We build transfer lines for plants that machine heavy gearbox and axle cases. Operators now carry cases between conveyors and machine tools by crane, one at a time, and the machines wait. We need a two-axis overhead gantry robot with twin lifting bars. It carries two cases, or one long part, and both tools rise and fall together. Thirty will be built a year.

It works 16 hours a day inside a fence, among chips and coolant mist, at 5 to 45 °C. A power cut must not drop the load. Emergency stops follow EN 60204-1, category 1. The line's cabinet supplies 400 V inverter power, 24 V and 6 bar air.

The grippers exist. Their centres are 470 mm apart, and each needs four M12 threads on 160 x 120 mm and two 10 mm dowel holes 160 mm apart.

We have a general steel and machining shop, with sawing to 6 m, and regular suppliers for castings, forgings, gears, heat treatment, long-bed machining, plastics and drives.

| Need | Target or limit |
|---|---|
| Payload, grippers included | 500 kg, half on each tool |
| Working stroke | 6 m travel, 1.2 m lift |
| Speed | 2.5 m/s travel, 1 m/s lift |
| Time for a full stroke | 5 s travel, 2 s lift |
| Repeatability | 1 mm |
| Tool face above floor | down to 1.3 m, up to 2.1 m |
| Space when running | 9.5 m long, 2.7 m wide, 6 m high |
| Floor error to take up | ±20 mm |
| Site crane | 2 t, hook at 7 m |
| Electrical protection | IP54 |
| Factory cost without cabinet | €60,000 |

---

**1. What the strokes ask of the drives**

At 1.5 m/s² the long move takes 6/2.5 + 2.5/1.5 = 4.1 s. At 2 m/s² the lift takes 1.2/1 + 1/2 = 1.7 s. I estimate 480 kg for the carriage and 330 kg for the bars. With the payload and the rotor's inertia, 1,490 kg travel, so the ramp needs 1,490 x 1.5 = 2.2 kN. Holding bars and load takes 830 x 9.81 = 8.1 kN.

**2. One closed beam, with the load beside it**

Two beams with the load between them would balance it, but need two long guideways set parallel. One beam costs less and leaves the bars free to pass alongside, 355 mm from its centre. The price is torque: 8.1 kN x 0.355 m plus the carriage's 4.7 kN at about 0.17 m makes 3.7 kNm.

That torque rules out an H section. A 200 x 400 x 8 tube has a torsion constant of 158 million mm⁴. The same walls, slit open, have 0.2 million. The tube twists about 0.0006 rad at mid-span, or 1 mm at a lowered tool. With its tracks it sags 2.1 mm under 12.8 kN on 7.75 m (FL³/48EI, I = 280 million mm⁴).

**3. Portals stiffened against a runaway**

Column centres of 2,030 mm keep the machine inside its width. A carriage that hits the end unbraked brings ½ x 1,490 x 2.5² = 4.7 kJ. Over 100 mm of absorber stroke that averages 47 kN. Four plain 200 x 8 columns, acting as cantilevers, would sway about 6 mm. So the near columns are doubled up to about 1.9 m, and a 100 mm tube braces one far column at 50 degrees. How the 47 kN divides among columns, brace and floor anchors is still to be worked out before release.

M20 levelling screws on loose pads let each foot go 27 mm down or 43 mm up. The crane's 2 t limit makes columns, crossbeams, beam and carriage separate units. Tube and tracks weigh 1.0 t, and the finished beam about 1.2 t.

**4. Rollers that tolerate chips**

Ball rails would run more precisely, but need fine seats over 8 m and good seals against chips. I choose bought combined rollers in open channels, four on the carriage and four round each bar. Scrapers clear the beam's channels, and felts oil all of them.

The cost aim settles the channel. It is stock S355, welded on first and then milled inside in one run, 82 mm wide on the beam and 74 on the bars. The overhung load puts 10 kN on each right-hand travel roller. An 81.8 mm tyre bearing on 25 mm then presses the track with 600 MPa, which is close to what unhardened S355 bears elastically. The lift's ramp adds 1.5 kN and makes it 640 MPa, just past that limit. Wear is this choice's main risk. Track life must be calculated at that pressure, and if it falls short the tracks need a harder steel or the rollers more width.

**5. A rack on its side**

A belt would be cheap, but stretches with the load. A module 5 rack lies on the beam's top with its teeth facing sideways, and an upright pinion drives along it. The seat stops 3.75 mm short of the tooth roots, so chips can fall through.

The 20-tooth pinion has a 50 mm pitch radius. A 16 Nm servo through 10:1 gives 16 x 10 x 0.95 / 0.05 = 3.0 kN continuously, above the ramp's need. At 2.5 m/s it turns at 4,775 rpm, of 4,800 available. Slots in the drive plate set the mesh.

**6. Two bars on one shaft**

Telescopic bars would save height, but 6 m leaves room for rigid ones, 2,550 mm long. Two lift motors would need synchronising and a second gearbox. One motor and one 40 mm cross shaft keep the bars together and serve the cost aim.

A 40 Nm motor through 15:1 gives 11.4 kN rated and 22.8 kN peak. At peak each pinion takes half, and its tooth sees 11.4 / (40 x 5 x 0.32) kN/mm², about 180 MPa, so the pinions are case-hardened 16MnCr5. Under steady load the shaft twists enough for the far bar to lag by 0.24 mm. The gearbox's hollow shaft and one flange bearing carry it. A third support would have to be aligned with them.

**7. Stopping without power**

The lift brake holds 110 x 15 / 0.05 = 33 kN, four times the load. The travel brake gives 4 kN, or 2.7 m/s². That is harder than the normal ramp, so a power cut during braking still stops short of the end. Behind the switches stand polyurethane buffers on the lift, and on the travel absorbers with 100 mm of stroke, which take 6.7 kJ. With 75 mm they would take 5 kJ at the same force. That is only 7% above a runaway's 4.7 kJ, and too little if the drive pushes on at its peak of 5.3 kN, which adds 0.4 kJ. Over 100 mm it adds 0.5 kJ, and more than a quarter stays in hand. The end switches trip only 25 mm before the absorbers, because with the far absorber fully pressed in the bar tie is just 20 mm from the crossbeam.

**8. Cables past a moving carriage**

The travel chain glides in a trough on the side away from the bars. Near one end of travel the carriage overtakes the chain's loop, and its cable duct passes 15 mm clear. The lift chain runs in an upright guide behind the far bar. Beyond the travel chain's anchor, its upper run glides on two HDPE bars. Each is fixed at its middle and slides at the other screws. Over 1,050 mm and 25 K it grows about 4.5 mm, within slots of ±6.

**Making thirty a year**

- Frame and housings: sawn tube and laser-cut plate, welded. The 8.05 m beam is two tubes butt welded, within the saw's 6 m. Thirty sets don't repay casting patterns.
- Beam and bars: tracks and rack seats are machined after welding, so weld distortion is cut away. The cutter needs free run-out at the beam's ends.
- Racks: C45, each end cut 0.5 mm short, so that joints can be set to pitch.
- Pinions: turned, hobbed, hardened, bores ground. They slide onto their shafts with 0.02 mm of play, so no pressing force reaches a gearbox bearing.
- Trough and chain guide: folded sheet.
- Bought: gearmotors, rollers, flange bearing, absorbers, buffers, chains, switches, junction box and lubricant cartridges.

**Assembly and service**

1. Set the columns on their pads and anchor each to the floor before the crane lets go, as a knock could tip it. Then add brace and crossbeams.
2. Bolt down the beam, then fit racks and troughs.
3. Dowel the bar housing to the carriage, slide the carriage on from the near end, and bolt on the stops.
4. Lower the travel drive, with its pinion fitted, into mesh.
5. Feed the bars in from above. Their tops reach about 6.1 m, under the 7 m hook. Rest both on their landing buffers, as nothing brakes them until step 7. Add the tool flanges.
6. Fit bearing, long spacer and near pinion, push the shaft through, then add short spacer, far pinion and end screw.
7. Mount the lift gearmotor, then oilers, guide, junction box, chains and cables.

Roller adjusters and grease nipples are reached through 30 mm holes. Ten oil and three grease cartridges feed tracks and pinions during the long shifts.

**Check against the brief**

- Payload: drive forces met by calculation; the tracks under full load stay open, at 640 MPa, and are to be calculated and tested.
- Speeds: met by calculation, with the lift motor at 2,865 of its 2,900 rpm.
- Strokes: met, 6.0 and 1.2 m between end switches.
- Times: met by calculation, 4.1 and 1.7 s.
- Repeatability: to be tested. Backlash is 0.25 mm, and key play may double it. The beam sags about 0.8 mm more with the payload, so loaded positions must be taught loaded.
- Tool faces: met, 1.17 to 2.37 m.
- Space: met, 8.3 x 2.4 x 5.1 m, with the lift chain's arch highest.
- Floor error: met, -27/+43 mm.
- Crane: met by estimate, 1.2 t.
- Grippers: met, with the given pattern and spacing.
- Supplies: met, with 400 V motors and 24 V brakes and switches. Both grippers share one socket and one air coupling behind the far bar.
- Power cut: brake force met; stopping distances to be tested. Lowering at full load, I expect 130 mm, of which 30 go into the buffers.
- Category 1 stop: brakes suit it; to be tested with the cabinet.
- Temperature, mist and IP54: to be tested.
- Duty: rated forces exceed the steady needs; track life is to be calculated, then tested.
- Cost: not costed; parts, machining and assembly must be added up against the €60,000 before release. Stock channels, one beam and one lift drive serve it.

Other weak spots: at the travel drive's peak thrust I estimate 820 MPa under a bar's lowest side rollers, which may mark its unhardened track. The bar tracks need a harder steel. Capping the thrust in the inverter isn't enough, as the travel brake alone still brings about 710 MPa in a power cut. Four M16 screws hold a stop by about 31 kN of friction, so a 47 kN crash may shift it up to 1.5 mm. Dowels must take the rest, and aren't in the model yet. With the bars lowered, about 0.7 m of lift chain stands free above its guide, which also needs a trial.

design.py (build123d, millimetres) builds the pieces and their assembly, and ends with product, the parts list, where each made piece names the folder of its shop programs. Its other words: bodies: what moves as one, the first standing still; joins: how the copies of a body hold; joints: a tree, each at 0 in the pose drawn; stops: copies that meet at the end of a range; couples: gears, screws, belts and cables; cables: drawn only; order: each copy with the way it comes from, and how far; show: about six seconds of the product at work; carries: the load of its use; yearly: how many are made in a year; spec: the ratings, loads, sizes and flows of such a product; drives: what moves each axis; tools: tool points with their payload; unit: two parts of one bought reducer or screw. Part 1 of 4:

FILE: design.py
"""Two-axis overhead gantry with twin lifting bars: 500 kg, 6 m of travel, 1.2 m of lift."""

import math
from typing import NamedTuple

from build123d import *


# Portals. x runs along the crossbeams, y along the main beam.
PORTAL_H, SPAN, COLUMN_X = 2500, 7750, 1015
COLUMN_TUBE = (200, 200, 8, 20)  # width, depth, wall, corner radius
COLUMN = COLUMN_TUBE[0]
PLATE_Z, PLATE_T, PLATE_R = 45, 20, 25
FOOT_Z = PLATE_Z + PLATE_T
PLATE_MARGIN = 35
FAR_FEET = [(x, y) for x in (-120, 120) for y in (-120, 120)]
NEAR_FEET = [(x, y) for x in (-120, 120) for y in (-320, 150)]
BRACE_FEET = [(x, y) for x in (-150, 150) for y in (-95, 95)]
# The gantry is anchored to the floor and works inside a fence. Anchors, fence and cabinet belong to the site; here it stands on its pads
FAR_ANCHORS = [(x, y) for x in (-130, 130) for y in (-55, 55)]  # holes for M16 anchors
NEAR_ANCHORS = [(x, y) for x in (-130, 130) for y in (-190, 0)]
BRACE_ANCHORS = [(x, 45) for x in (-150, 150)]
PAD_D, PAD_H, PAD_RIM, PAD_BOSS, STUD_L = 75, 18, 8, 36, 120
PAD_POCKET, STUD_Z, PAD_DRAIN = 20.5, 6, 6  # the levelling screw turns on the floor of this pocket
STIFFENER_Z, STIFFENER_SLOPE = 1900, 45
STIFFENER_CAP = (192, 272, 8, 16)
RIB_T, NOSE = 10, 12
TALL_GUSSET, TALL_GUSSET_Y = (52, 270), -72
FOOT_GUSSET, FOOT_GUSSET_Y = (52, 100), (-270, 72)
PORT_FRAME, PORT_WINDOW, PORT_Z = (150, 90, 8, 15), (110, 45), 135
HEAD_T, HEAD_IN, HEAD_OUT = 20, 470, 110
HEAD_BOLTS = [(x, y) for x in (0, -380) for y in (-50, 50)]
KNEE, KNEE_Y = (345, 220), 75
CROSS_L, CROSS_W, CROSS_H, CROSS_FLANGE, CROSS_WEB = 2240, 220, 210, 12, 8  # HEA 220 welded from plate
CROSS_Z, WEB_H = PORTAL_H - CROSS_H, CROSS_H - 2 * CROSS_FLANGE
RIB_X, SNIPE = (175, 590, 920), 12
SLING_HOLE, SLING_HOLES = 30, [(x, 25) for x in (-50, 50)]
COLUMN_L = CROSS_Z - HEAD_T - FOOT_Z
CONSOLE_L, CONSOLE_TIP, CONSOLE_KNEE = 630, 60, 200
SADDLE, SADDLE_T, SADDLE_Y = (370, 260), 20, (20, 500)
SADDLE_BOLTS = [(x, y) for x in (-145, 145) for y in (-105, 105)]
BRACE_TUBE, BRACE_ANGLE, BRACE_Y, BRACE_PLATE_Y = (100, 100, 5, 12), 50, 5935, 5960
BRACE_PAD, BRACE_PAD_T, BRACE_HEAD_T, BRACE_WINDOW = (160, 220), 15, 12, (70, 150)
SIDE_PAD_Z = 2115  # spare pads on the near columns, for braces across the beam
BRACE_BOLTS = [(x, y) for x in (-64, 64) for y in (-85, 85)]
BRACE_RUN = SPAN - COLUMN / 2 - BRACE_PAD_T - BRACE_HEAD_T - BRACE_Y
BRACE_L = BRACE_RUN / math.cos(math.radians(BRACE_ANGLE))
BRACE_Z = FOOT_Z + BRACE_RUN * math.tan(math.radians(BRACE_ANGLE))
BRACE_GUSSET = (240, 170, 75)  # foot, top, height: one lies on the brace's back and one stands under it
BRACE_TOE = BRACE_TUBE[1] / 2 / math.sin(math.radians(BRACE_ANGLE))
BRACE_GUSSET_Y = BRACE_Y + BRACE_TOE + BRACE_GUSSET[2] / math.tan(math.radians(BRACE_ANGLE))
CABLE_HOLE, SOCKET_Z, OUTLET_Z, EARTH_Z = 50, 400, 2120, 280  # cable way through the far left column
CABLE_EYE, CABLE_OUT = (80, 100, 8), 60  # eyes that carry the cables behind the far crossbeam
SOCKET, SOCKET_INSERT, SOCKET_SCREWS = (110, 70, 40), 20, [(x, z) for x in (-47, 47) for z in (-22, 22)]

# Main beam
BEAM_TUBE, BEAM_OVER, BEAM_FOOT_T = (200, 400, 8, 20), 150, 12
BEAM_L = SPAN + 2 * BEAM_OVER  # two tubes butt welded, for the saw's 6 m
BEAM_Z = PORTAL_H + SADDLE_T + BEAM_FOOT_T
BEAM_TOP, BEAM_X = BEAM_Z + BEAM_TUBE[1], BEAM_TUBE[0] / 2
BEAM_END = (230, 392, 10)
BEAM_RIB_Y, BEAM_RIB_HOLE, BEAM_RIB_GAP = (0, SPAN / 2 - 30, SPAN / 2 + 30, SPAN), 100, 0.75  # each rib stands on the tube's floor
TRACK = (120, 50, 20)
TRACK_GAP, TRACK_WEB = 82, 19  # milled inside, across the butt welds, once the beam is welded
TRACK_L = BEAM_L / 3  # three lengths a side, butt welded
TRACK_Z = BEAM_TOP - TRACK[0] / 2
POST_TUBE, POST_L = (50, 100, 4, 8), BEAM_TUBE[1] - TRACK[0]
CAM, CAM_Y = (50, 30, 90), (1370, 1915, 6550)
STOP_PAD, STOP, STOP_X = (90, 120, 20), (80, 100, 60), 108
STOP_BOLTS, STOP_SINK = [(x, y) for x in (-20, 20) for y in (-28, 28)], (26, 17)
TRAY_W, TRAY_H, TRAY_T, TRAY_L, TRAY_R = 200, 95, 2, 2610, 3
TRAY_X, TRAY_Y, TRAY_Z = -335, 20, 2785  # toward the near end the carriage overtakes the chain's loop, and its duct passes 15 clear
TRAY_BRACKET, TRAY_SEATS, TRAY_SCREW_X = (80, 80, 8), (350, 1305, 2260), 50
TRAY_BRACKET_L = -TRAY_X + TRAY_W / 2 - BEAM_X

# Racks and pinions: module 5, 20 degrees
MODULE, PRESSURE, TEETH, BACKLASH, ROOT_R = 5, 20, 20, 0.25, 2.4
PITCH, PITCH_R = math.pi * MODULE, MODULE * TEETH / 2
RACK_W, RACK_H, RACK_TEETH, SHORT_TEETH = 40, 50, 127, 53
RACK_BACK, RACK_L = RACK_H - MODULE, RACK_TEETH * PITCH
RACK_SEAT, RACK_SCREW_PITCH, RACK_SINK = (15, 35), 250, (20, 13)
RACK_END = 0.5  # each end is this much short, so that a joint can be set to pitch with a companion rack
SEAT_STOCK, SEAT_LAND = 1, 4  # a land along the seat's back stays unfaced: it keeps the cutter off blocks and channel, and carries a lift seat's fillet weld
RACK_CHAMFER = 6  # clears that land and its weld
RACK_Y, RACK_Z = 700, BEAM_TOP + RACK_SEAT[0] + RACK_W / 2
RACK_BLOCK, RACK_BLOCKS, FIRST_BLOCK, BLOCK_PITCH, RACK_PUSH_Z = (20, 50, 45), 14, 30, 520, 30
SHAFT_D, HUB_D, HUB_L, KEY, KEY_DEPTH, KEY_TOP = 40, 70, 20, (12, 8, 50), 5, 23.3  # key and keyways to DIN 6885
HUB_PROUD, END_WASHER, END_THREAD = 1, (55, 10), 24  # a hub stands proud of its shaft, so that the end washer clamps it
COLLAR, SPACER_TUBE, SPACER_BORE, SPACER_EDGE = (50, 15), (48.3, 4), 40.5, 0.5  # the spacers are seamless DN 40 pipe, bored through
GREASER_TEETH, GREASER_W, GREASER_OUT, GREASER_PORT, GREASER_BARB = 12, 30, 45, 12, 27
GREASER_C = MODULE * (TEETH + GREASER_TEETH) / 2

# Combined roller bearing on its flange plate, along z from the back of the flange to the web of the channel
# A loaded travel tyre presses its track with 600 MPa. The lowest side rollers take 1.8 kN (530 MPa) on the ramp and 4.2 kN (820 MPa) at peak thrust.
ROLLER_H, ROLLER_PLAY, THRUST_PLAY = 51, 0.2, 0.2
ROLLER_FLANGE, ADJUSTER_HOLE = (120, 80, 15), 30
ROLLER_SCREWS = [(x, y) for x in (-45, 45) for y in (-25, 25)]
STUD_D, STUD_END, RACE_D, RACE_LIP, TRAVEL_TYRE_W, LIFT_TYRE_W = 45, 48, 54, 3, 27, 23
SIDE_ROLLER = (10, 26, 18)  # pin, diameter, width

# Carriage chassis
CAR_Y, CAR_L, CAR_W, END_T = 3100, 840, 410, 15
CHEEK_X, CHEEK_T, CHEEK_Z = BEAM_X + TRACK_WEB + ROLLER_H, 20, 2822
DECK_Z, DECK_T = 2993, 15
DECK_TOP, DECK_X, DECK_L = DECK_Z + DECK_T, CHEEK_X + CHEEK_T, CAR_L - 2 * END_T
LEG_X, LOBE_X, LOBE_Z = 154, 62, (2955, 3050)  # the lobe round the shock absorber
TRAVEL_ROLLER_Y = 335
WIPER_X, SCRAPER_T, WIPER_GAP = 167, 3, 1
# With load and rotor, 1490 kg travel at 2.5 m/s and ramp at 1.5 m/s2. The brake alone gives 4 kN, 2.7 m/s2, so a power cut anywhere on the ramp stops
# short of the end. A carriage that runs on unbraked brings 4.7 kJ, or 5.2 with the drive pushing at its peak, and the shock absorber takes 6.7.
ABSORBER_D, ABSORBER_IN, ABSORBER_OUT, ABSORBER_STROKE, ABSORBER_HEAD = 64, 70, 230, 100, (44, 15)
ABSORBER_AT, ABSORBER_NUT, ABSORBER_NOTCH = (118, 3000), (76, 10), (84, 58)
TRAVEL_RANGE, RESERVE = (-2200, 3850), 25  # absorber to absorber; the end switches trip 25 before
STOP_FACES = [CAR_Y + end + way * (CAR_L / 2 + ABSORBER_OUT) for end, way in zip(TRAVEL_RANGE, (-1, 1))]
DRIVE_PLATE, DRIVE_PLATE_X, DRIVE_PILOT, DRIVE_FLANGE, DRIVE_SHIFT = (200, 236, 15), 28, 90, 140, 4
DRIVE_SLOTS = [(x, y) for x in (-53, 105) for y in (-102, 102)]
DRIVE_SCREWS = [(x, y) for x in (-55, 55) for y in (-55, 55)]
DRIVE_Z = DECK_TOP + DRIVE_PLATE[2]
CARTRIDGE_FOOT_AT, CARTRIDGE_FOOT_H, FOOT_BARB = (100, 30), 24, (20, 8)
SWITCH_L, SWITCH_GAP, LIMIT_X, LIMIT_Y, FLAG = 70, 2, -60, 375, (20, 10, RESERVE + ABSORBER_STROKE + 15)
CAM_Z = BEAM_TOP - TRACK[0] - CAM[1] / 2

# Bars
BAR_X, BAR_PITCH, BAR_L, BAR_Z = 355, 470, 2550, 2065
BAR_TRACK = (100, 40, 15)
BAR_TRACK_GAP, BAR_TRACK_WEB = 74, 14  # milled inside once the bar is welded
BAR_CORE = (100, 60, 4, 8)
BAR_Y = (CAR_Y - BAR_PITCH / 2, CAR_Y + BAR_PITCH / 2)
BAR_TOP, BAR_HALF = BAR_Z + BAR_L, BAR_TRACK[0] / 2
BAR_WEB = BAR_CORE[1] / 2 + BAR_TRACK_WEB
BAR_SCREW_X, BAR_SCREW_Y, BAR_SINK = 41, 8.5, (18, 10.5)
CAP, CAP_X = (170, 140, 15), 15  # passes between the upper oil cartridges
TOOL_FLANGE = (200, 160, 20)
TOOL_THREADS, TOOL_DOWELS = [(x, y) for x in (-80, 80) for y in (-60, 60)], [(-80, 0), (80, 0)]
# From 1 m/s, with a brake that closes in 60 ms, the bars stop in 70 on the way up and, loaded, in 130 on the way down: 30 of the landing buffers' 55.
LIFT_RANGE, LIFT_RESERVE = (-975, 400), (100, 75)  # buffer to buffer, and how far before each the end switch trips
BUFFER, LANDING_BUFFER = (50, 50, 10, 14), (80, 80, 12, 20)  # diameter, length, thread and its length
LIFT_FLAG, LIFT_FLAG_L = (20, 10, 1.5, 2), LIFT_RESERVE[0] + 60
LUG, LUG_Y = (90, 60, 40), 40  # stop lug on the back of each bar
TIE_BAR, TIE_PAD, TIE_SCREW_Y, TIE_Z = (30, 40), (110, 70, 12), 35, 2285
TIE_X, TIE_OVER, TIE_END = BAR_X + BAR_HALF + TIE_PAD[2], 60, 3670
TIE_L = TIE_END - BAR_Y[0] + TIE_OVER
GUIDE_ARM, ARM_PAD_W, ARM_SCREW_Z, ARM_Y, ARM_Z, SPARE_PAD_Z = (10, 50), 36, 13, 50, 4572, 4150
ARM_END = TIE_END - BAR_Y[1]
GUIDE_W, GUIDE_H, GUIDE_T, GUIDE_R, GUIDE_Y, GUIDE_Z, GUIDE_L = 86, 60, 2, 3, 3622, 2255, 2345
GUIDE_SCREW, GUIDE_WINDOW_W, GUIDE_WINDOWS = 22, 58, ((170, 1030), (1090, 2270))
OUTLET_T, PANEL_NUT_T, OUTLET_HOLES = 4, 3.5, ((-17, 20), (19, 14))  # tool socket and air coupling

# Housing of the bars
HOUSE_Z, HOUSE_TOP, SIDE_T = 2735, 3500, 15
SIDE_Y = BAR_WEB + ROLLER_H
FRONT_X, FRONT_W, FRONT_LEG, FRONT_T, FRONT_R = 472, 2 * (SIDE_Y + SIDE_T), 40, 6, 8
FRONT_SLOT, FRONT_SLOT_Z = (60, 30), 3365
DUCT_TUBE, DUCT_X, DUCT_HOLES_Y = (100, 80, 5, 10), -175, (BAR_Y[0], 3160)
SHELF_X, SHELF_Z, STEP_X = (-45, 120), 3300, 176
SIDE_WINDOW, SIDE_HEEL = (275, 30), (221, 2812)
LIFT_ROLLER_Z = (2815, 3420)
SHAFT_X, SHAFT_Z, SHAFT_Y = BAR_X - BAR_HALF - RACK_BACK - PITCH_R, 3160, 2642
LIFT_RACK_Y = GREASER_OUT - SIDE_Y
PILOT_D, BEARING_PCD, BEARING_RING = 100, 120, (-9, 40)  # pilot, bolt circle and ends of the inner ring of a UCFC208 flange bearing
BEARING_SCREWS = [(BEARING_PCD / 2 * math.cos(a), BEARING_PCD / 2 * math.sin(a)) for a in (math.radians(45 + 90 * k) for k in range(4))]
TOOLING_HOLES = [(-63, 0), (63, 0), (0, -63), (0, 63)]  # clamp the plate while its pilot is chamfered
GEARBOX_SCREWS = [(20, 3090), (20, 3250), (275, 3038), (275, 3342)]
MOTOR_CABLE_HOLE, SWITCH_CABLE_HOLE = (215, 3350, 40), (LIMIT_X, 3120, 20)
HOUSE_FOOT_T, HOUSE_FOOT_X = 12, (DUCT_X + DUCT_TUBE[0] / 2, 185)
HOUSE_SCREWS = [(x, y) for x in (-90, 150) for y in (-55, 55)]
DOWEL, DOWEL_X, DOWEL_GRIP = (10, 24), 30, 0.02
HOUSE_TIE, UPPER_TIE = (BAR_PITCH - 2 * (SIDE_Y + SIDE_T), 130, 20), (240, 3430)
LOWER_TIE_Z, TIE_BUFFER_Y = TIE_Z + TIE_BAR[1] / 2 + LIFT_RANGE[1] + BUFFER[1], 90
LEDGE_X, LEDGE_STEP_Y, LEDGE_T, LEDGE_BUFFER = (205, 250, 295), -5, 25, (245, LUG_Y)
FELT_PRESS, FELT_SPACER = 0.3, (6.4, 10)
FELT_T, OILER, OILER_SCREW_X, OILER_SINK, CARTRIDGE = 8, (90, 30, 55), 33, (11, 21.5), (50, 80)
SWITCH_ANGLE, SWITCH_ANGLE_AT, LIFT_SWITCH_X = (80, 100, 8, 40), (430, 3300), (372, 400)
CHAIN_ARM, CHAIN_ARM_Z = (12, 60), 3270
BOX, BOX_AT, BOX_WALL, LID_H = (200, 200, 90), (70, 2858), 4, 15
BOX_SCREWS, BOX_INLET = [(x, y) for x in (-75, 30) for y in (-70, 70)], (-25, 50)
GLAND_X, GLAND_Z, RAIL_Y, RAIL_H = (-78, -54, -30, 10, 50, 76), 45, -15, 7.5
RAIL_SCREWS, TERMINALS, TERMINAL_W = [(-84, 0), (84, 0)], 30, 5.2

# Gearmotors
MOTOR_X, MOTOR_Z, MOTOR_D, MOTOR_FLANGE_D, MOTOR_L, COVER_L = 300, 3195, 192, 250, 265, 180
GEARBOX_X, GEARBOX_Z, GEARBOX_L = (45, 425), (3060, 3320), 150
TERMINAL_BOX, TERMINAL_BOX_AT = (110, 130, 90), 155
COWL_D, COWL_T, COWL_LAP, FAN, FAN_Z, VENT, VENT_Z = 206, 2, 15, (140, 25), 113, (24, 10), 152  # fan and vents
PLANET_H, SERVO_W, SERVO_L, SERVO_COVER = 135, 142, 190, (114, 77)
# The travelling load reflects 0.033 kg m2 on a rotor of 0.0044. Bars and load weigh 8.1 kN, 71% of the lift's rated force.
TRAVEL_RATIO, LIFT_RATIO = 10, 15


class Chain(NamedTuple):
    """An energy chain. Its centre line starts at the origin along +x and is a list of (length, left turn in degrees)."""
    width: float
    height: float
    pitch: float
    side: float
    rung: tuple  # length, thickness, set in from the edge
    line: list


def bend(radius, degrees):
    return radius * math.radians(abs(degrees)), degrees


CHAIN_END, CHAIN_PIN, BRACKET_T, LIFT_BRACKET_T, CHAIN_PLAY, LIFT_BRACKET_SCREW = 80, 10, 5, 8, 0.3, 15  # end brackets
LOOP_Y, LOOP_R, SAG_ANGLE, GLIDE, DRIVER_Y = 2420, 110, 55, 51, 3860
ANCHOR_Y = TRAY_Y + 2 * TRAY_L + TRAY_SEATS[0]
SAG_R = (LOOP_R * (1 + math.cos(math.radians(SAG_ANGLE))) - GLIDE) / (1 - math.cos(math.radians(SAG_ANGLE)))
TROUGH_PLAY = 3  # on each side of the gliding chain
TRAVEL_CHAIN = Chain(TRAY_W - 2 * (TRAY_T + TROUGH_PLAY), 50, 67, 14, (20, 4, 5), [
    (ANCHOR_Y + CHAIN_END / 2 - LOOP_Y, 0), bend(LOOP_R, -180 - SAG_ANGLE), bend(SAG_R, SAG_ANGLE),
    (DRIVER_Y + CHAIN_END / 2 - LOOP_Y - (LOOP_R + SAG_R) * math.sin(math.radians(SAG_ANGLE)), 0)])
TRAVEL_CHAIN_Z = TRAY_Z + TRAY_T + TRAVEL_CHAIN.height / 2
# Beyond the anchor the upper run glides on two bars as high as the lower run, and the fixed cables lie between them
GLIDE_BAR, GLIDE_X, GLIDE_Y, GLIDE_RAMP, GLIDE_PILOT = (25, TRAVEL_CHAIN.height), 82, ANCHOR_Y + CHAIN_END / 2 + 10, (4, 30), (3.6, 20)
GLIDE_L, GLIDE_SCREW_Y = TRAY_Y + 3 * TRAY_L - GLIDE_Y, [55 + 525 * k for k in range(5)]
GLIDE_HOLE, GLIDE_SLOT = 5.5, 12  # the middle screw fixes a bar, and the others slide in slots as it grows with warmth
DRIVER_Z, DRIVER_T = TRAVEL_CHAIN_Z + GLIDE + TRAVEL_CHAIN.height / 2, 10
DRIVER_GUSSET, DRIVER_GUSSET_X = (330, 80), -204
ARCH_Z, ARCH_R, CHAIN_FOOT_Z = 4815, 100, 2365
LIFT_CHAIN = Chain(70, 35, 35, 8, (16, 3, 1), [(ARCH_Z - CHAIN_ARM_Z + CHAIN_END / 2, 0), bend(ARCH_R, -180), (ARCH_Z - CHAIN_FOOT_Z + CHAIN_END / 2, 0)])
LIFT_CHAIN_OUT = LIFT_CHAIN.height / 2 + CHAIN_PLAY + LIFT_BRACKET_T
LIFT_CHAIN_X = TIE_X - GUIDE_T - LIFT_CHAIN_OUT - 2 * ARCH_R
CHAIN_ARM_L = GUIDE_Y + GUIDE_W / 2 - BAR_Y[1] - SIDE_Y - SIDE_T

# Holes
COARSE = {4: 0.7, 5: 0.8, 6: 1, 8: 1.25, 10: 1.5, 12: 1.75, 16: 2, 20: 2.5}
CLEARANCE = {6: 6.6, 8: 9, 10: 11, 12: 13.5, 16: 17.5}
X, Y, Z = Vector(1, 0, 0), Vector(0, 1, 0), Vector(0, 0, 1)
ON_FLOOR = (Align.CENTER, Align.CENTER, Align.MIN)
HANGING = (Align.CENTER, Align.CENTER, Align.MAX)


class Bore(NamedTuple):
    """A hole: "plain", "tapped" or "reamed". A blind thread is drilled three pitches deeper."""
    kind: str
    d: float
    at: Vector
    along: Vector
    depth: float
    pitch: float = 0
    blind: bool = False


def through(kind, d, points, t, pitch=0):
    """Holes down through a plate of thickness t."""
    return [Bore(kind, d, Vector(x, y, t), -Z, t, pitch or COARSE.get(d, 0)) for x, y in points]


def thread(d, at, along, depth, blind=False, pitch=0):
    return Bore("tapped", d, Vector(at), along, depth, pitch or COARSE[d], blind)


def cut_holes(holes):
    for hole in holes:
        with Locations(Plane(hole.at, z_dir=hole.along)):
            Cylinder(hole.d / 2, hole.depth, align=ON_FLOOR, mode=Mode.SUBTRACT)
            if hole.blind:
                core, floor = (hole.d - hole.pitch) / 2, hole.depth + 3 * hole.pitch
                Cylinder(core, floor, align=ON_FLOOR, mode=Mode.SUBTRACT)
                with Locations((0, 0, floor)):
                    Cone(core, 0, core * math.tan(math.radians(31)), align=ON_FLOOR, mode=Mode.SUBTRACT)


def plate(w, h, t, r=0, holes=(), centre=(0, 0)):
    """A rectangular plate on z = 0, with corners of radius r."""
    with BuildPart() as part:
        with BuildSketch(), Locations(centre):
            RectangleRounded(w, h, r) if r else Rectangle(w, h)
        extrude(amount=t)
        cut_holes(holes)
    return part.part


def profile(corners, t, holes=()):
    """A plate on z = 0 with a straight-sided outline."""
    with BuildPart() as part:
        with BuildSketch():
            with BuildLine():
                Polyline(*corners, close=True)
            make_face()
        extrude(amount=t, dir=Z)
        cut_holes(holes)
    return part.part


def gusset(run, rise):
    return profile([(0, 0), (run, 0), (run, NOSE), (NOSE, rise), (0, rise)], RIB_T)


def tube(section, length, holes=(), bevels=(0, 0)):
    """A hollow section along z; its ends rise toward +y by the two bevel angles."""
    w, h, wall, r = section
    spare = h if any(bevels) else 0
    with BuildPart() as part:
        with BuildSketch(Plane.XY.offset(-spare)):
            RectangleRounded(w, h, r)
            RectangleRounded(w - 2 * wall, h - 2 * wall, r - wall, mode=Mode.SUBTRACT)
        extrude(amount=length + 2 * spare)
        if spare:
            split(bisect_by=Plane.XY.rotated((bevels[0], 0, 0)), keep=Keep.TOP)
            split(bisect_by=Plane((0, 0, length), z_dir=Z.rotate(Axis.X, bevels[1])), keep=Keep.BOTTOM)
        cut_holes(holes)
    return part.part


def channel(section, gap, web, length, holes=()):
    """A channel along z with its back on y = 0, open toward +y."""
    w, h, _ = section
    with BuildPart() as part:
        with BuildSketch():
            Rectangle(w, h, align=(Align.CENTER, Align.MIN))
            with Locations((0, web)):
                Rectangle(gap, h, align=(Align.CENTER, Align.MIN), mode=Mode.SUBTRACT)
        extrude(amount=length)
        cut_holes(holes)
    return part.part


def angle_bar(w, h, wall, length, holes):
    return profile([(0, 0), (w, 0), (w, wall), (wall, wall), (wall, h), (0, h)], length, holes)


def folded_u(w, h, t, r):
    """The section of a sheet folded to a U, with its back on y = 0."""
    with BuildSketch() as section:
        Rectangle(w, h, align=(Align.CENTER, Align.MIN))
        fillet(section.vertices().group_by(Axis.Y)[0], r + t)
        with Locations((0, t)):
            RectangleRounded(w - 2 * t, 2 * h, r, align=(Align.CENTER, Align.MIN), mode=Mode.SUBTRACT)
    return section.sketch


def turned(outline, holes=()):
    """A round piece about z from its (radius, z) outline."""
    with BuildPart() as part:
        with BuildSketch(Plane.XZ):
            with BuildLine():
                Polyline(*outline, close=True)
            make_face()
        revolve(axis=Axis.Z)
        cut_holes(holes)
    return part.part


def ring(inner, outer, z0, z1):
    return turned([(inner / 2, z0), (outer / 2, z0), (outer / 2, z1), (inner / 2, z1)])


# Portals

def floor_holes(feet, anchors):
    return through("tapped", 20, feet, PLATE_T) + through("plain", 18, anchors, PLATE_T)


def floor_plate(feet, holes):
    (x0, y0), (x1, y1) = min(feet), max(feet)
    return plate(x1 - x0 + 2 * PLATE_MARGIN, y1 - y0 + 2 * PLATE_MARGIN, PLATE_T, PLATE_R, holes, ((x0 + x1) / 2, (y0 + y1) / 2))


NEAR_PLATE_HOLES = floor_holes(NEAR_FEET, NEAR_ANCHORS)
FAR_PLATE_HOLES = floor_holes(FAR_FEET, FAR_ANCHORS)
BRACE_PLATE_HOLES = floor_holes(BRACE_FEET, BRACE_ANCHORS)
CABLE_COLUMN_HOLES = [Bore("plain", CABLE_HOLE, Vector(0, COLUMN / 2, z - FOOT_Z), -Y, COLUMN_TUBE[2]) for z in (SOCKET_Z, OUTLET_Z)]
CABLE_COLUMN_HOLES += [thread(5, (x, COLUMN / 2, SOCKET_Z - FOOT_Z + z), -Y, COLUMN_TUBE[2]) for x, z in SOCKET_SCREWS]
CABLE_COLUMN_HOLES += [thread(8, (0, COLUMN / 2, EARTH_Z - FOOT_Z), -Y, COLUMN_TUBE[2])]
HEAD_PLATE_HOLES = through("tapped", 16, HEAD_BOLTS, HEAD_T)
BRACE_PAD_HOLES = through("tapped", 12, BRACE_BOLTS, BRACE_PAD_T)
CROSS_END_HOLES = through("plain", SLING_HOLE, SLING_HOLES, RIB_T)
SADDLE_HOLES = through("tapped", 16, SADDLE_BOLTS, SADDLE_T)


def make_near_base_plate():
    return floor_plate(NEAR_FEET, NEAR_PLATE_HOLES)


def make_far_base_plate():
    return floor_plate(FAR_FEET, FAR_PLATE_HOLES)


def make_brace_base_plate():
    return floor_plate(BRACE_FEET, BRACE_PLATE_HOLES)


def make_levelling_pad():
    drain, pocket = PAD_DRAIN / 2, PAD_POCKET / 2
    return turned([(drain, 0), (PAD_D / 2, 0), (PAD_D / 2, PAD_RIM), (PAD_BOSS / 2, PAD_H), (pocket, PAD_H), (pocket, STUD_Z), (drain, STUD_Z)])


def make_column():
    return tube(COLUMN_TUBE, COLUMN_L)


def make_cable_column():
    return tube(COLUMN_TUBE, COLUMN_L, CABLE_COLUMN_HOLES)


def make_stiffener():
    return tube(COLUMN_TUBE, STIFFENER_Z - FOOT_Z, bevels=(0, STIFFENER_SLOPE))


def make_stiffener_cap():
    return plate(*STIFFENER_CAP)


def make_tall_gusset():
    return gusset(*TALL_GUSSET)


def make_foot_gusset():
    return gusset(*FOOT_GUSSET)


def make_knee_gusset():
    return gusset(*KNEE)


def make_brace_gusset():
    foot, top, h = BRACE_GUSSET
    return profile([(-foot / 2, 0), (foot / 2, 0), (top / 2, h), (-top / 2, h)], RIB_T)


def make_foot_frame():
    w, h, t, r = PORT_FRAME
    with BuildPart() as part:
        with BuildSketch():
            RectangleRounded(w, h, r)
            RectangleRounded(*PORT_WINDOW, r, mode=Mode.SUBTRACT)
        extrude(amount=t)
    return part.part


def make_head_plate():
    return plate(HEAD_IN + HEAD_OUT, CROSS_W, HEAD_T, 0, HEAD_PLATE_HOLES, ((HEAD_OUT - HEAD_IN) / 2, 0))


def make_brace_pad():
    with BuildPart() as part:
        with BuildSketch():
            RectangleRounded(*BRACE_PAD, NOSE)
            RectangleRounded(*BRACE_WINDOW, NOSE, mode=Mode.SUBTRACT)
        extrude(amount=BRACE_PAD_T)
        cut_holes(BRACE_PAD_HOLES)
    return part.part


def make_brace():
    return tube(BRACE_TUBE, BRACE_L, bevels=(90 - BRACE_ANGLE, -BRACE_ANGLE))


def make_brace_head():
    return plate(*BRACE_PAD, BRACE_HEAD_T, NOSE, through("plain", CLEARANCE[12], BRACE_BOLTS, BRACE_HEAD_T))


def make_lower_flange():
    bolts = [(side * (COLUMN_X + x), y) for side in (-1, 1) for x, y in HEAD_BOLTS]
    return plate(CROSS_L, CROSS_W, CROSS_FLANGE, 0, through("plain", CLEARANCE[16], bolts, CROSS_FLANGE))


def make_upper_flange():
    return plate(CROSS_L, CROSS_W, CROSS_FLANGE)


def make_crossbeam_web():
    return plate(CROSS_L, WEB_H, CROSS_WEB)


def make_crossbeam_rib():
    """x from the crossbeam's centre, y up from its lower flange; the snipes clear the web's welds."""
    web, edge = CROSS_WEB / 2, CROSS_W / 2
    return profile([(web + SNIPE, 0), (edge, 0), (edge, WEB_H), (web + SNIPE, WEB_H), (web, WEB_H - SNIPE), (web, SNIPE)], RIB_T)


def make_console_rib():
    web, edge, top = CROSS_WEB / 2, CROSS_W / 2 + 1, WEB_H + CROSS_FLANGE
    return profile([(web + SNIPE, 0), (CONSOLE_KNEE, 0), (CONSOLE_L, top - CONSOLE_TIP), (CONSOLE_L, top), (edge, top), (edge, WEB_H),
                    (web + SNIPE, WEB_H), (web, WEB_H - SNIPE), (web, SNIPE)], RIB_T)


def make_crossbeam_end():
    return plate(CROSS_W, CROSS_H, RIB_T, 0, CROSS_END_HOLES)


def make_cable_eye():
    return plate(*CABLE_EYE, 5, through("plain", CABLE_HOLE, [(0, 0)], CABLE_EYE[2]), (0, CABLE_EYE[1] / 2 - CABLE_OUT))


def make_saddle():
    return plate(*SADDLE, SADDLE_T, 5, SADDLE_HOLES)


# Main beam

STOP_PAD_HOLES = through("tapped", 16, STOP_BOLTS, STOP_PAD[2])
RACK_BLOCK_HOLES = [thread(8, (RACK_BLOCK[0] / 2, 0, RACK_PUSH_Z), -X, RACK_BLOCK[0])]
TRAY_BRACKET_HOLES = [thread(6, (TRAY_BRACKET[0] / 2, 0, TRAY_W / 2 + x), Y, TRAY_BRACKET[2]) for x in (-TRAY_SCREW_X, TRAY_SCREW_X)]
TRAY_HOLES = [(x, y) for y in TRAY_SEATS for x in (-TRAY_SCREW_X, TRAY_SCREW_X)]
GLIDE_SCREWS = [(x, GLIDE_Y + y - TRAY_Y - 2 * TRAY_L) for x in (-GLIDE_X, GLIDE_X) for y in GLIDE_SCREW_Y]  # in the other two trays these holes drain
GLIDE_FIXED = GLIDE_SCREWS[len(GLIDE_SCREW_Y) // 2::len(GLIDE_SCREW_Y)]
GLIDE_BAR_HOLES = [Bore("plain", GLIDE_PILOT[0], Vector(0, y, 0), Z, GLIDE_PILOT[1], blind=True) for y in GLIDE_SCREW_Y]
RACK_SCREW_Z = RACK_SEAT[1] / 2 - RACK_BACK


def make_beam_tube():
    return tube(BEAM_TUBE, BEAM_L / 2)


def make_beam_rib():
    w, h, wall, r = BEAM_TUBE
    inset = wall + BEAM_RIB_GAP
    return plate(w - 2 * inset, h - 2 * inset, RIB_T, r, through("plain", BEAM_RIB_HOLE, [(0, 0)], RIB_T))


def make_beam_end():
    return plate(*BEAM_END, 5)


def make_beam_foot():
    return plate(*SADDLE, BEAM_FOOT_T, 5, through("plain", CLEARANCE[16], SADDLE_BOLTS, BEAM_FOOT_T))


def make_beam_post():
    return tube(POST_TUBE, POST_L)


def make_track():
    return channel(TRACK, TRACK_GAP, TRACK_WEB, TRACK_L)


def make_switch_cam():
    return plate(*CAM)


def make_limit_flag():
    return plate(*FLAG)


def make_stop_pad():
    return plate(*STOP_PAD, 5, STOP_PAD_HOLES)


def make_stop_block():
    with BuildPart() as part:
        Box(*STOP, align=ON_FLOOR)
        with Locations([(x, y, STOP[2]) for x, y in STOP_BOLTS]):
            CounterBoreHole(CLEARANCE[16] / 2, STOP_SINK[0] / 2, STOP_SINK[1])
    return part.part


def make_rack_block():
    return plate(*RACK_BLOCK, 0, RACK_BLOCK_HOLES)


def make_tray_bracket():
    return angle_bar(*TRAY_BRACKET, TRAY_BRACKET_L, TRAY_BRACKET_HOLES)


def make_tray():
    with BuildPart() as part:
        extrude(Plane.XZ * folded_u(TRAY_W, TRAY_H, TRAY_T, TRAY_R), amount=-TRAY_L)
        cut_holes(through("plain", CLEARANCE[6], TRAY_HOLES, TRAY_T) + through("plain", GLIDE_HOLE, GLIDE_FIXED, TRAY_T))
        with BuildSketch(), Locations([screw for screw in GLIDE_SCREWS if screw not in GLIDE_FIXED]):
            SlotCenterToCenter(GLIDE_SLOT, GLIDE_HOLE, rotation=90)
        extrude(amount=TRAY_T, mode=Mode.SUBTRACT)
    return part.part


def make_glide_bar():
    (w, h), (drop, slope) = GLIDE_BAR, GLIDE_RAMP
    with BuildPart() as part:
        with BuildSketch(Plane.YZ):
            Polygon((0, 0), (GLIDE_L, 0), (GLIDE_L, h), (drop / math.tan(math.radians(slope)), h), (0, h - drop), align=None)
        extrude(amount=w / 2, both=True)
        cut_holes(GLIDE_BAR_HOLES)
    return part.part


def rack_screws(teeth):
    """Where the screws lie along a rack."""
    count = round(teeth * PITCH / RACK_SCREW_PITCH + 0.3)
    return [teeth * PITCH / 2 + (k - (count - 1) / 2) * RACK_SCREW_PITCH for k in range(count)]


def seat_holes(teeth):
    return [thread(12, (x, RACK_W / 2, RACK_SCREW_Z), Y, RACK_SEAT[0]) for x in rack_screws(teeth)]


def rack(teeth):
    """Along x, teeth up, pitch line on z = 0; each end lies in the middle of a gap."""
    slope, root = math.tan(math.radians(PRESSURE)), 1.25 * MODULE  # the rack cutter leaves no radius in the roots
    foot, tip = PITCH / 4 - root * slope, PITCH / 4 + MODULE * slope
    tooth = [(foot, -root), (tip, MODULE), (PITCH - tip, MODULE), (PITCH - foot, -root)]
    start, end = RACK_END, teeth * PITCH - RACK_END
    outline = [(start, -root), *[(k * PITCH + x, z) for k in range(teeth) for x, z in tooth], (end, -root), (end, -RACK_BACK), (start, -RACK_BACK)]
    with BuildPart() as part:
        extrude(Plane.XZ.offset(RACK_W / 2) * Face(Wire.make_polygon(outline)), amount=RACK_W, dir=Y)
        chamfer(part.edges().group_by(Axis.Z)[0].sort_by(Axis.Y)[-1], RACK_CHAMFER)
        with Locations([Plane((x, -RACK_W / 2, RACK_SCREW_Z), z_dir=-Y) for x in rack_screws(teeth)]):
            CounterBoreHole(CLEARANCE[12] / 2, RACK_SINK[0] / 2, RACK_SINK[1], RACK_W)
    return part.part


def rack_seat(teeth):
    with BuildPart() as part:
        with Locations((0, RACK_W / 2, -RACK_BACK)):
            Box(teeth * PITCH, *RACK_SEAT, align=(Align.MIN, Align.MIN, Align.MIN))
            Box(teeth * PITCH, SEAT_STOCK, SEAT_LAND, align=(Align.MIN, Align.MAX, Align.MIN))
        cut_holes(seat_holes(teeth))
    return part.part


def make_rack():
    return rack(RACK_TEETH)


def make_short_rack():
    return rack(SHORT_TEETH)


def make_rack_seat():
    return rack_seat(RACK_TEETH)


def make_short_rack_seat():
    return rack_seat(SHORT_TEETH)


# Pinions and cross shaft

# The cross shaft has two supports, the gearbox and one bearing. Its end screw clamps far pinion, short spacer, bearing ring, long spacer and near
# pinion against its collar. The travel pinion slides on to the gearbox's shaft with the same fit, and its end screw clamps it against the shaft's shoulder,
# so that no fitting force passes the gearbox's bearings. Each key lies in a closed keyway under its hub.
PINION_L, PINION_Y = RACK_W + HUB_L, [y + LIFT_RACK_Y - RACK_W / 2 for y in BAR_Y]
SHAFT_L, SHOULDER_Z, SHAFT_FIT = PINION_Y[1] + PINION_L - HUB_PROUD - SHAFT_Y, PINION_Y[0] - SHAFT_Y, 0.02
BEARING_Y = BAR_Y[1] - SIDE_Y - SIDE_T
LONG_SPACER_L, SHORT_SPACER_L = BEARING_Y - BEARING_RING[1] - PINION_Y[0] - PINION_L, PINION_Y[1] - BEARING_Y + BEARING_RING[0]
KEY_Z, GEARBOX_KEY_Z, GEARBOX_KEY_L = PINION_L / 2, 56, 100
KEYWAYS = [(GEARBOX_KEY_Z, GEARBOX_KEY_L)] + [(y - SHAFT_Y + KEY_Z, KEY[2]) for y in PINION_Y]  # middle, length
SHAFT_THREAD = thread(12, SHAFT_L * Z, -Z, END_THREAD, blind=True)
END_SCREW, END_SINK_D = (12, 30), 26.9  # countersunk, to ISO 10642


def spur_outline(teeth, backlash):
    """Involute teeth, the first one on +x."""
    pitch_r, alpha = MODULE * teeth / 2, math.radians(PRESSURE)
    base, tip, root = pitch_r * math.cos(alpha), pitch_r + MODULE, pitch_r - 1.25 * MODULE

    def half_angle(r):
        roll = math.acos(min(base / r, 1))
        return (PITCH / 2 - backlash) / (2 * pitch_r) + math.tan(alpha) - alpha - math.tan(roll) + roll

    radii = [base + (tip - base) * (k / 5) ** 1.5 for k in range(6)]
    with BuildSketch() as outline:
        with BuildLine():
            for k in range(teeth):
                def point(r, side, tooth=k):
                    turn = 2 * math.pi * tooth / teeth + side * half_angle(r)
                    return r * math.cos(turn), r * math.sin(turn)
                Line(point(root, -1), point(base, -1))
                Spline(*[point(r, -1) for r in radii])
                ThreePointArc(point(tip, -1), point(tip, 0), point(tip, 1))
                Spline(*[point(r, 1) for r in reversed(radii)])
                Line(point(base, 1), point(root, 1))
                ThreePointArc(point(root, 1), point(root, 0, k + 0.5), point(root, -1, k + 1))
        make_face()
    return outline.sketch


def keyed_bore():
    with BuildSketch() as bore:
        Circle(SHAFT_D / 2)
        Rectangle(KEY_TOP, KEY[0], align=(Align.MIN, Align.CENTER))
    return bore.sketch


def cut_keyway(middle, length):
    with BuildSketch(Plane((SHAFT_D / 2 - KEY_DEPTH, 0, middle), x_dir=Z, z_dir=X)) as slot:
        SlotOverall(length, KEY[0])
    extrude(slot.sketch, amount=KEY[1], mode=Mode.SUBTRACT)


def make_pinion():
    with BuildPart() as part:
        with BuildSketch() as teeth:
            add(spur_outline(TEETH, BACKLASH))
            fillet([v for v in teeth.vertices() if Vector(v).length < PITCH_R - 1.2 * MODULE], ROOT_R)
        extrude(amount=RACK_W, dir=Z)
        Cylinder(HUB_D / 2, PINION_L, align=ON_FLOOR)
        Cylinder(SHAFT_D / 2, PINION_L, align=ON_FLOOR, mode=Mode.SUBTRACT)
        rims = part.edges().filter_by(GeomType.CIRCLE)
        chamfer([e for e in rims if abs(e.radius - SHAFT_D / 2) < 0.01 or e.center().Z > PINION_L - 0.01], 1)
        extrude(keyed_bore(), amount=PINION_L, mode=Mode.SUBTRACT)
    return part.part


def make_cross_shaft():
    with BuildPart() as part:
        Cylinder((SHAFT_D - SHAFT_FIT) / 2, SHAFT_L, align=ON_FLOOR)
        chamfer(part.edges().filter_by(GeomType.CIRCLE), 1)
        with Locations((0, 0, SHOULDER_Z)):
            Cylinder(COLLAR[0] / 2, COLLAR[1], align=HANGING)
        for middle, length in KEYWAYS:
            cut_keyway(middle, length)
        cut_holes([SHAFT_THREAD])
    return part.part


def spacer(length):
    r, bore, c = SPACER_TUBE[0] / 2, SPACER_BORE / 2, SPACER_EDGE
    return turned([(bore, 0), (r - c, 0), (r, c), (r, length - c), (r - c, length), (bore, length)])


def make_long_spacer():
    return spacer(LONG_SPACER_L)


def make_short_spacer():
    return spacer(SHORT_SPACER_L)


def make_end_washer():
    (d, t), hole, sink = END_WASHER, CLEARANCE[12] / 2, END_SINK_D / 2
    return turned([(hole, 0), (d / 2, 0), (d / 2, t - 1), (d / 2 - 1, t), (sink, t), (hole, t - sink + hole)])


def roller_holes(x, y, t, upright=False):
    """The four screws and the adjuster of a roller unit, in the plate that carries it."""
    screws = [(x + b, y + a) if upright else (x + a, y + b) for a, b in ROLLER_SCREWS]
    return through("plain", CLEARANCE[12], screws, t) + through("plain", ADJUSTER_HOLE, [(x, y)], t)


# Chassis. Its plates are drawn at their heights, with y from the carriage's middle.

DECK_HOLES = through("tapped", 12, [(x, y - CAR_Y + b) for y in BAR_Y for x, b in HOUSE_SCREWS], DECK_T)
DECK_HOLES += through("reamed", DOWEL[0] - DOWEL_GRIP, [(DOWEL_X, y - CAR_Y) for y in BAR_Y], DECK_T)
DECK_HOLES += through("tapped", 10, [(x - PITCH_R, y) for x, y in DRIVE_SLOTS], DECK_T)
DECK_HOLES += through("tapped", 12, [(LIMIT_X, y) for y in (-LIMIT_Y, LIMIT_Y)], DECK_T, pitch=1)
CHEEK_HOLES = roller_holes(-TRAVEL_ROLLER_Y, TRACK_Z, CHEEK_T) + roller_holes(TRAVEL_ROLLER_Y, TRACK_Z, CHEEK_T)
SWITCH_CHEEK_HOLES = CHEEK_HOLES + through("tapped", 12, [(0, CAM_Z)], CHEEK_T, pitch=1)
END_PLATE_HOLES = through("tapped", 6, [(x, TRACK_Z + z) for x in (-WIPER_X, WIPER_X) for z in (-OILER_SCREW_X, OILER_SCREW_X)], END_T)
END_PLATE_HOLES += through("plain", ABSORBER_D + 1, [ABSORBER_AT], END_T)
DRIVE_PLATE_HOLES = through("tapped", 10, DRIVE_SCREWS + [(0, GREASER_C), CARTRIDGE_FOOT_AT], DRIVE_PLATE[2])
DRIVER_HOLES = through("tapped", 6, [(TRAY_X + x, DRIVER_Y - CAR_Y) for x in (-TRAY_SCREW_X, TRAY_SCREW_X)], DRIVER_T)
OILER_SCREWS, WIPER_REACH = [(-OILER_SCREW_X, 0), (OILER_SCREW_X, 0)], WIPER_X - BEAM_X - TRACK_WEB


def make_deck():
    with BuildPart() as part:
        with BuildSketch():
            Rectangle(2 * DECK_X, DECK_L)
            with Locations((-PITCH_R, 0)):  # the travel pinion and its greaser are lowered through here
                Circle(PITCH_R + 2 * MODULE, mode=Mode.SUBTRACT)
            with Locations((-PITCH_R, GREASER_C)):
                Circle(GREASER_C - PITCH_R + 2 * MODULE, mode=Mode.SUBTRACT)
            with Locations([(ABSORBER_AT[0], end * DECK_L / 2) for end in (-1, 1)]):
                Rectangle(ABSORBER_NOTCH[0], 2 * ABSORBER_NOTCH[1], mode=Mode.SUBTRACT)
        extrude(amount=DECK_T)
        cut_holes(DECK_HOLES)
    return part.part


def make_cheek():
    return plate(DECK_L, DECK_Z - CHEEK_Z, CHEEK_T, 0, CHEEK_HOLES, (0, (DECK_Z + CHEEK_Z) / 2))


def make_switch_cheek():
    half, low = DECK_L / 2, CAM_Z - 22
    return profile([(-half, CHEEK_Z), (-50, CHEEK_Z), (-22, low), (22, low), (50, CHEEK_Z), (half, CHEEK_Z), (half, DECK_Z), (-half, DECK_Z)], CHEEK_T, SWITCH_CHEEK_HOLES)


def make_chassis_end():
    half, c, (low, high) = CAR_W / 2, 15, LOBE_Z
    rise, left = high - DECK_TOP, ABSORBER_AT[0] - ABSORBER_NOTCH[0] / 2
    return profile([(-half, CHEEK_Z), (-LEG_X, CHEEK_Z), (-LEG_X, DECK_Z - c), (c - LEG_X, DECK_Z), (LOBE_X, DECK_Z), (LOBE_X + DECK_Z - low, low), (LEG_X, low), (LEG_X, CHEEK_Z),
                    (half, CHEEK_Z), (half, DECK_TOP), (half - rise, high), (left, high), (left - rise, DECK_TOP), (c - half, DECK_TOP), (-half, DECK_TOP - c)], END_T, END_PLATE_HOLES)


def make_chain_driver():
    """Reaches over the tray only at its tip, and leaves the chain room to rise into its loop."""
    root, tip, left, edge = CAR_L / 2, DRIVER_Y - CAR_Y + CHAIN_END / 2, TRAY_X - TRAY_W / 2, TRAY_X + TRAY_W / 2
    inner = -WIPER_X - OILER[1] / 2 - 6
    return profile([(inner, root), (inner, tip), (left, tip), (left, tip - CHAIN_END), (edge, tip - CHAIN_END), (edge, root)], DRIVER_T, DRIVER_HOLES)


def make_driver_gusset():
    return gusset(*DRIVER_GUSSET)


def make_scraper():
    """Lies ahead of a felt, and the oil passes through its middle hole."""
    back, tip = OILER[1] / 2, WIPER_GAP - WIPER_REACH
    holes = through("plain", CLEARANCE[6], [*OILER_SCREWS, (0, 0)], SCRAPER_T)
    return plate(TRACK_GAP - 2 * WIPER_GAP, back - tip, SCRAPER_T, 2, holes, (0, (back + tip) / 2))


def make_drive_plate():
    """Centred on the travel pinion; the slots set the backlash."""
    with BuildPart() as part:
        with BuildSketch():
            with Locations((DRIVE_PLATE_X, 0)):
                RectangleRounded(*DRIVE_PLATE[:2], 5)
            Circle(DRIVE_PILOT / 2, mode=Mode.SUBTRACT)
        extrude(amount=DRIVE_PLATE[2])
        chamfer(part.faces().sort_by(Axis.Z)[-1].inner_wires()[0].edges(), 1)
        with BuildSketch(), Locations(DRIVE_SLOTS):
            SlotCenterToCenter(DRIVE_SHIFT, CLEARANCE[10])
        extrude(amount=DRIVE_PLATE[2], mode=Mode.SUBTRACT)
        cut_holes(DRIVE_PLATE_HOLES)
    return part.part


# Housing. The side plates are drawn at their x and height.

SIDE_HOLES = [hole for z in LIFT_ROLLER_Z for hole in roller_holes(BAR_X, z, SIDE_T, upright=True)]
SIDE_HOLES += through("plain", SWITCH_CABLE_HOLE[2], [SWITCH_CABLE_HOLE[:2]], SIDE_T)
SIDE_HOLES += [thread(6, (BAR_X + x, z, SIDE_T / 2), way, 12, blind=True) for z, way in ((HOUSE_Z, Y), (HOUSE_TOP, -Y)) for x in (-OILER_SCREW_X, OILER_SCREW_X)]
DRIVE_SIDE_HOLES = SIDE_HOLES + through("tapped", 12, GEARBOX_SCREWS, SIDE_T) + through("tapped", 10, [(SHAFT_X, SHAFT_Z + GREASER_C)], SIDE_T)
DRIVE_SIDE_HOLES += through("plain", MOTOR_CABLE_HOLE[2], [MOTOR_CABLE_HOLE[:2]], SIDE_T)
DRIVE_SIDE_HOLES += through("tapped", 12, [(SHAFT_X + x, SHAFT_Z + z) for x, z in BEARING_SCREWS], SIDE_T)
DRIVE_SIDE_HOLES += through("plain", CLEARANCE[6], [(SHAFT_X + x, SHAFT_Z + z) for x, z in TOOLING_HOLES], SIDE_T)
FOOT_DOWEL = through("reamed", DOWEL[0], [(DOWEL_X, 0)], HOUSE_FOOT_T)
DUCT_HOLES = [Bore("plain", CABLE_HOLE, Vector(0, DUCT_TUBE[1] / 2, CAR_Y + CAR_L / 2 - y), -Y, DUCT_TUBE[2]) for y in DUCT_HOLES_Y]
SHELF_HOLES = through("tapped", 6, [(BOX_AT[0] + x, BOX_AT[1] - BAR_Y[0] + y) for x, y in BOX_SCREWS], RIB_T)
SHELF_HOLES += through("plain", 36, [(BOX_AT[0] + BOX_INLET[0], BOX_AT[1] - BAR_Y[0] + BOX_INLET[1])], RIB_T)
LOWER_TIE_HOLES = [thread(10, (y, 0, HOUSE_TIE[2] / 2), Y, 18, blind=True) for y in (-TIE_BUFFER_Y, TIE_BUFFER_Y)]
LEDGE_HOLES = through("tapped", LANDING_BUFFER[2], [LEDGE_BUFFER], LEDGE_T)

SWITCH_ANGLE_HOLES = [thread(12, (SWITCH_ANGLE_AT[0] - x, 0, SWITCH_ANGLE[3] / 2), Y, SWITCH_ANGLE[2], pitch=1) for x in LIFT_SWITCH_X]
CHAIN_ARM_HOLES = [Bore("plain", CLEARANCE[6], Vector(CHAIN_ARM[0] / 2, 0, GUIDE_W / 2 + y), -X, CHAIN_ARM[0]) for y in (-LIFT_BRACKET_SCREW, LIFT_BRACKET_SCREW)]
OIL_WAYS = [*through("plain", 6, [(0, 0)], OILER[2]), thread(12, (0, 0, OILER[2]), -Z, 12, blind=True, pitch=1.5)]
OIL_PLUG = thread(8, (0, OILER[1] / 2, OILER[2] / 2), -Y, 11, blind=True)


def side_plate(holes, piloted):
    """piloted: the shaft's opening is chamfered for the spigot of the gearbox or the bearing, which comes in from above."""
    front, edge, (window_x, window_h), (heel_x, heel_z) = FRONT_X - FRONT_LEG, DECK_X + 1, SIDE_WINDOW, SIDE_HEEL
    duct_x, duct_top = DUCT_X + DUCT_TUBE[0] / 2, DECK_TOP + DUCT_TUBE[1]
    with BuildPart() as part:
        with BuildSketch():
            Polygon((duct_x, DECK_TOP), (edge, DECK_TOP), (edge, heel_z), (heel_x, heel_z), (heel_x, HOUSE_Z), (front, HOUSE_Z), (front, HOUSE_TOP), (STEP_X + 30, HOUSE_TOP),
                    (STEP_X, HOUSE_TOP - 30), (STEP_X, SHELF_Z), (SHELF_X[0], SHELF_Z), (DUCT_X - 10, duct_top), (duct_x, duct_top), align=None)
            with Locations((edge, TRACK_Z)):  # lets a screwdriver reach the travel roller's adjuster
                SlotOverall(2 * (window_x - edge), window_h, mode=Mode.SUBTRACT)
            with Locations((SHAFT_X, SHAFT_Z)):
                Circle(PILOT_D / 2, mode=Mode.SUBTRACT)
        extrude(amount=SIDE_T)
        if piloted:
            chamfer(part.faces().sort_by(Axis.Z)[-1].inner_wires()[0].edges(), 1)
        cut_holes(holes)
    return part.part


def make_drive_side_plate():
    return side_plate(DRIVE_SIDE_HOLES, piloted=True)


def make_bearing_side_plate():
    return side_plate(SIDE_HOLES, piloted=False)


def make_housing_front():
    with BuildPart() as part:
        extrude(Plane.XZ * folded_u(FRONT_W, FRONT_LEG, FRONT_T, FRONT_R), amount=HOUSE_Z - HOUSE_TOP)
    return part.part


def make_slotted_front():
    with BuildPart() as part:
        add(make_housing_front())
        with BuildSketch(), Locations((0, FRONT_SLOT_Z - HOUSE_Z)):
            SlotOverall(*FRONT_SLOT, rotation=90)
        extrude(amount=FRONT_T, mode=Mode.SUBTRACT)
    return part.part


def make_housing_foot():
    x0, x1 = HOUSE_FOOT_X
    return plate(x1 - x0, 2 * SIDE_Y, HOUSE_FOOT_T, 0, through("plain", CLEARANCE[12], HOUSE_SCREWS, HOUSE_FOOT_T) + FOOT_DOWEL, ((x0 + x1) / 2, 0))


def make_shelf():
    return plate(SHELF_X[1] - SHELF_X[0], 2 * SIDE_Y, RIB_T, 0, SHELF_HOLES, (sum(SHELF_X) / 2, 0))


def make_duct():
    return tube(DUCT_TUBE, CAR_L, DUCT_HOLES)


def make_upper_tie():
    return plate(*HOUSE_TIE)


def make_lower_tie():
    return plate(*HOUSE_TIE, 0, LOWER_TIE_HOLES, (0, HOUSE_TIE[1] / 2))


def make_buffer_ledge():
    """Bridges the two side plates, and steps back round the rack."""
    back, step, front = LEDGE_X
    return profile([(back, -SIDE_Y), (step, -SIDE_Y), (step, LEDGE_STEP_Y), (front, LEDGE_STEP_Y), (front, SIDE_Y), (back, SIDE_Y)], LEDGE_T, LEDGE_HOLES)


def make_switch_angle():
    return angle_bar(*SWITCH_ANGLE, SWITCH_ANGLE_HOLES)


def make_chain_arm():
    return plate(*CHAIN_ARM, CHAIN_ARM_L, 0, CHAIN_ARM_HOLES)


def felt(gap, reach):
    """Its tongue wicks oil into a channel whose web lies reach from the screws."""
    base, half, tongue, tip = OILER[0] / 2, OILER[1] / 2, gap / 2 + FELT_PRESS, -reach - FELT_PRESS
    return profile([(-base, half), (-base, -half), (-tongue, -half), (-tongue, tip), (tongue, tip), (tongue, -half), (base, -half), (base, half)], FELT_T,
                   through("plain", FELT_SPACER[1], OILER_SCREWS, FELT_T))


def make_felt_wiper():
    return felt(BAR_TRACK_GAP, SIDE_Y + SIDE_T / 2 - BAR_WEB)


def make_track_felt():
    return felt(TRACK_GAP, WIPER_REACH)


def make_oiler_block():
    with BuildPart() as part:
        Box(*OILER, align=ON_FLOOR)
        with Locations([(x, y, OILER[2]) for x, y in OILER_SCREWS]):
            CounterBoreHole(CLEARANCE[6] / 2, OILER_SINK[0] / 2, OILER_SINK[1])
        cut_holes([*OIL_WAYS, OIL_PLUG])
    return part.part


# Bars

BAR_SCREWS = [(x, side * (BAR_CORE[1] / 2 + BAR_SCREW_Y)) for x in (-BAR_SCREW_X, BAR_SCREW_X) for side in (-1, 1)]
BAR_TRACK_HOLES = [thread(10, (x, BAR_SCREW_Y, z), way, 20, blind=True) for z, way in ((0, Z), (BAR_L, -Z)) for x in (-BAR_SCREW_X, BAR_SCREW_X)]
BAR_CAP_HOLES = through("plain", CLEARANCE[10], BAR_SCREWS, CAP[2])
TOOL_FLANGE_HOLES = through("tapped", 12, TOOL_THREADS, TOOL_FLANGE[2]) + through("reamed", 10, TOOL_DOWELS, TOOL_FLANGE[2])
TIE_PAD_HOLES = through("tapped", 10, [(-TIE_SCREW_Y, 0), (TIE_SCREW_Y, 0)], TIE_PAD[2])
TIE_HOLES = [Bore("plain", CLEARANCE[10], Vector(TIE_BAR[0] / 2, 0, TIE_END - y - b), -X, TIE_BAR[0]) for y in BAR_Y for b in (-TIE_SCREW_Y, TIE_SCREW_Y)]
TIE_HOLES += [thread(6, (-TIE_BAR[0] / 2, 0, TIE_END - GUIDE_Y + y), X, 12, blind=True) for y in (-GUIDE_SCREW, GUIDE_SCREW)]
ARM_PAD_HOLES = through("tapped", 8, [(0, -ARM_SCREW_Z), (0, ARM_SCREW_Z)], TIE_PAD[2])
GUIDE_ARM_HOLES = [Bore("plain", CLEARANCE[8], Vector(GUIDE_ARM[0] / 2, z, ARM_END - ARM_Y), -X, GUIDE_ARM[0]) for z in (-ARM_SCREW_Z, ARM_SCREW_Z)]
GUIDE_ARM_HOLES += [thread(6, (-GUIDE_ARM[0] / 2, 0, TIE_END - GUIDE_Y + y), X, GUIDE_ARM[0]) for y in (-GUIDE_SCREW, GUIDE_SCREW)]
OUTLET_THREADS = [thread(d, (0, y, OUTLET_T), -Z, OUTLET_T, pitch=1.5) for y, d in OUTLET_HOLES]
GUIDE_SCREWS = [(x, z - GUIDE_Z) for z in (TIE_Z, ARM_Z) for x in (-GUIDE_SCREW, GUIDE_SCREW)]
GUIDE_HOLES = GUIDE_SCREWS + [(x, CHAIN_FOOT_Z - GUIDE_Z) for x in (-LIFT_BRACKET_SCREW, LIFT_BRACKET_SCREW)]


def make_bar_track():
    return channel(BAR_TRACK, BAR_TRACK_GAP, BAR_TRACK_WEB, BAR_L, BAR_TRACK_HOLES)


def make_bar_core():
    return tube(BAR_CORE, BAR_L)


def make_stop_lug():
    return plate(*LUG)


def make_tie_pad():
    return plate(*TIE_PAD, 5, TIE_PAD_HOLES)


def make_bar_cap():
    return plate(*CAP, 10, BAR_CAP_HOLES, (CAP_X, 0))


def make_tool_flange():
    """The tool's face is on top; the piece is fitted upside down."""
    with BuildPart() as part:
        with BuildSketch():
            RectangleRounded(*TOOL_FLANGE[:2], 5)
        extrude(amount=TOOL_FLANGE[2])
        with Locations([(x, y, TOOL_FLANGE[2]) for x, y in BAR_SCREWS]):
            CounterBoreHole(CLEARANCE[10] / 2, BAR_SINK[0] / 2, BAR_SINK[1])
        cut_holes(TOOL_FLANGE_HOLES)
    return part.part


def make_bar_tie():
    return plate(*TIE_BAR, TIE_L, 0, TIE_HOLES)


def make_arm_pad():
    return plate(ARM_PAD_W, GUIDE_ARM[1], TIE_PAD[2], 3, ARM_PAD_HOLES)


def make_guide_arm():
    return plate(*GUIDE_ARM, ARM_END - ARM_Y + ARM_PAD_W / 2, 0, GUIDE_ARM_HOLES)
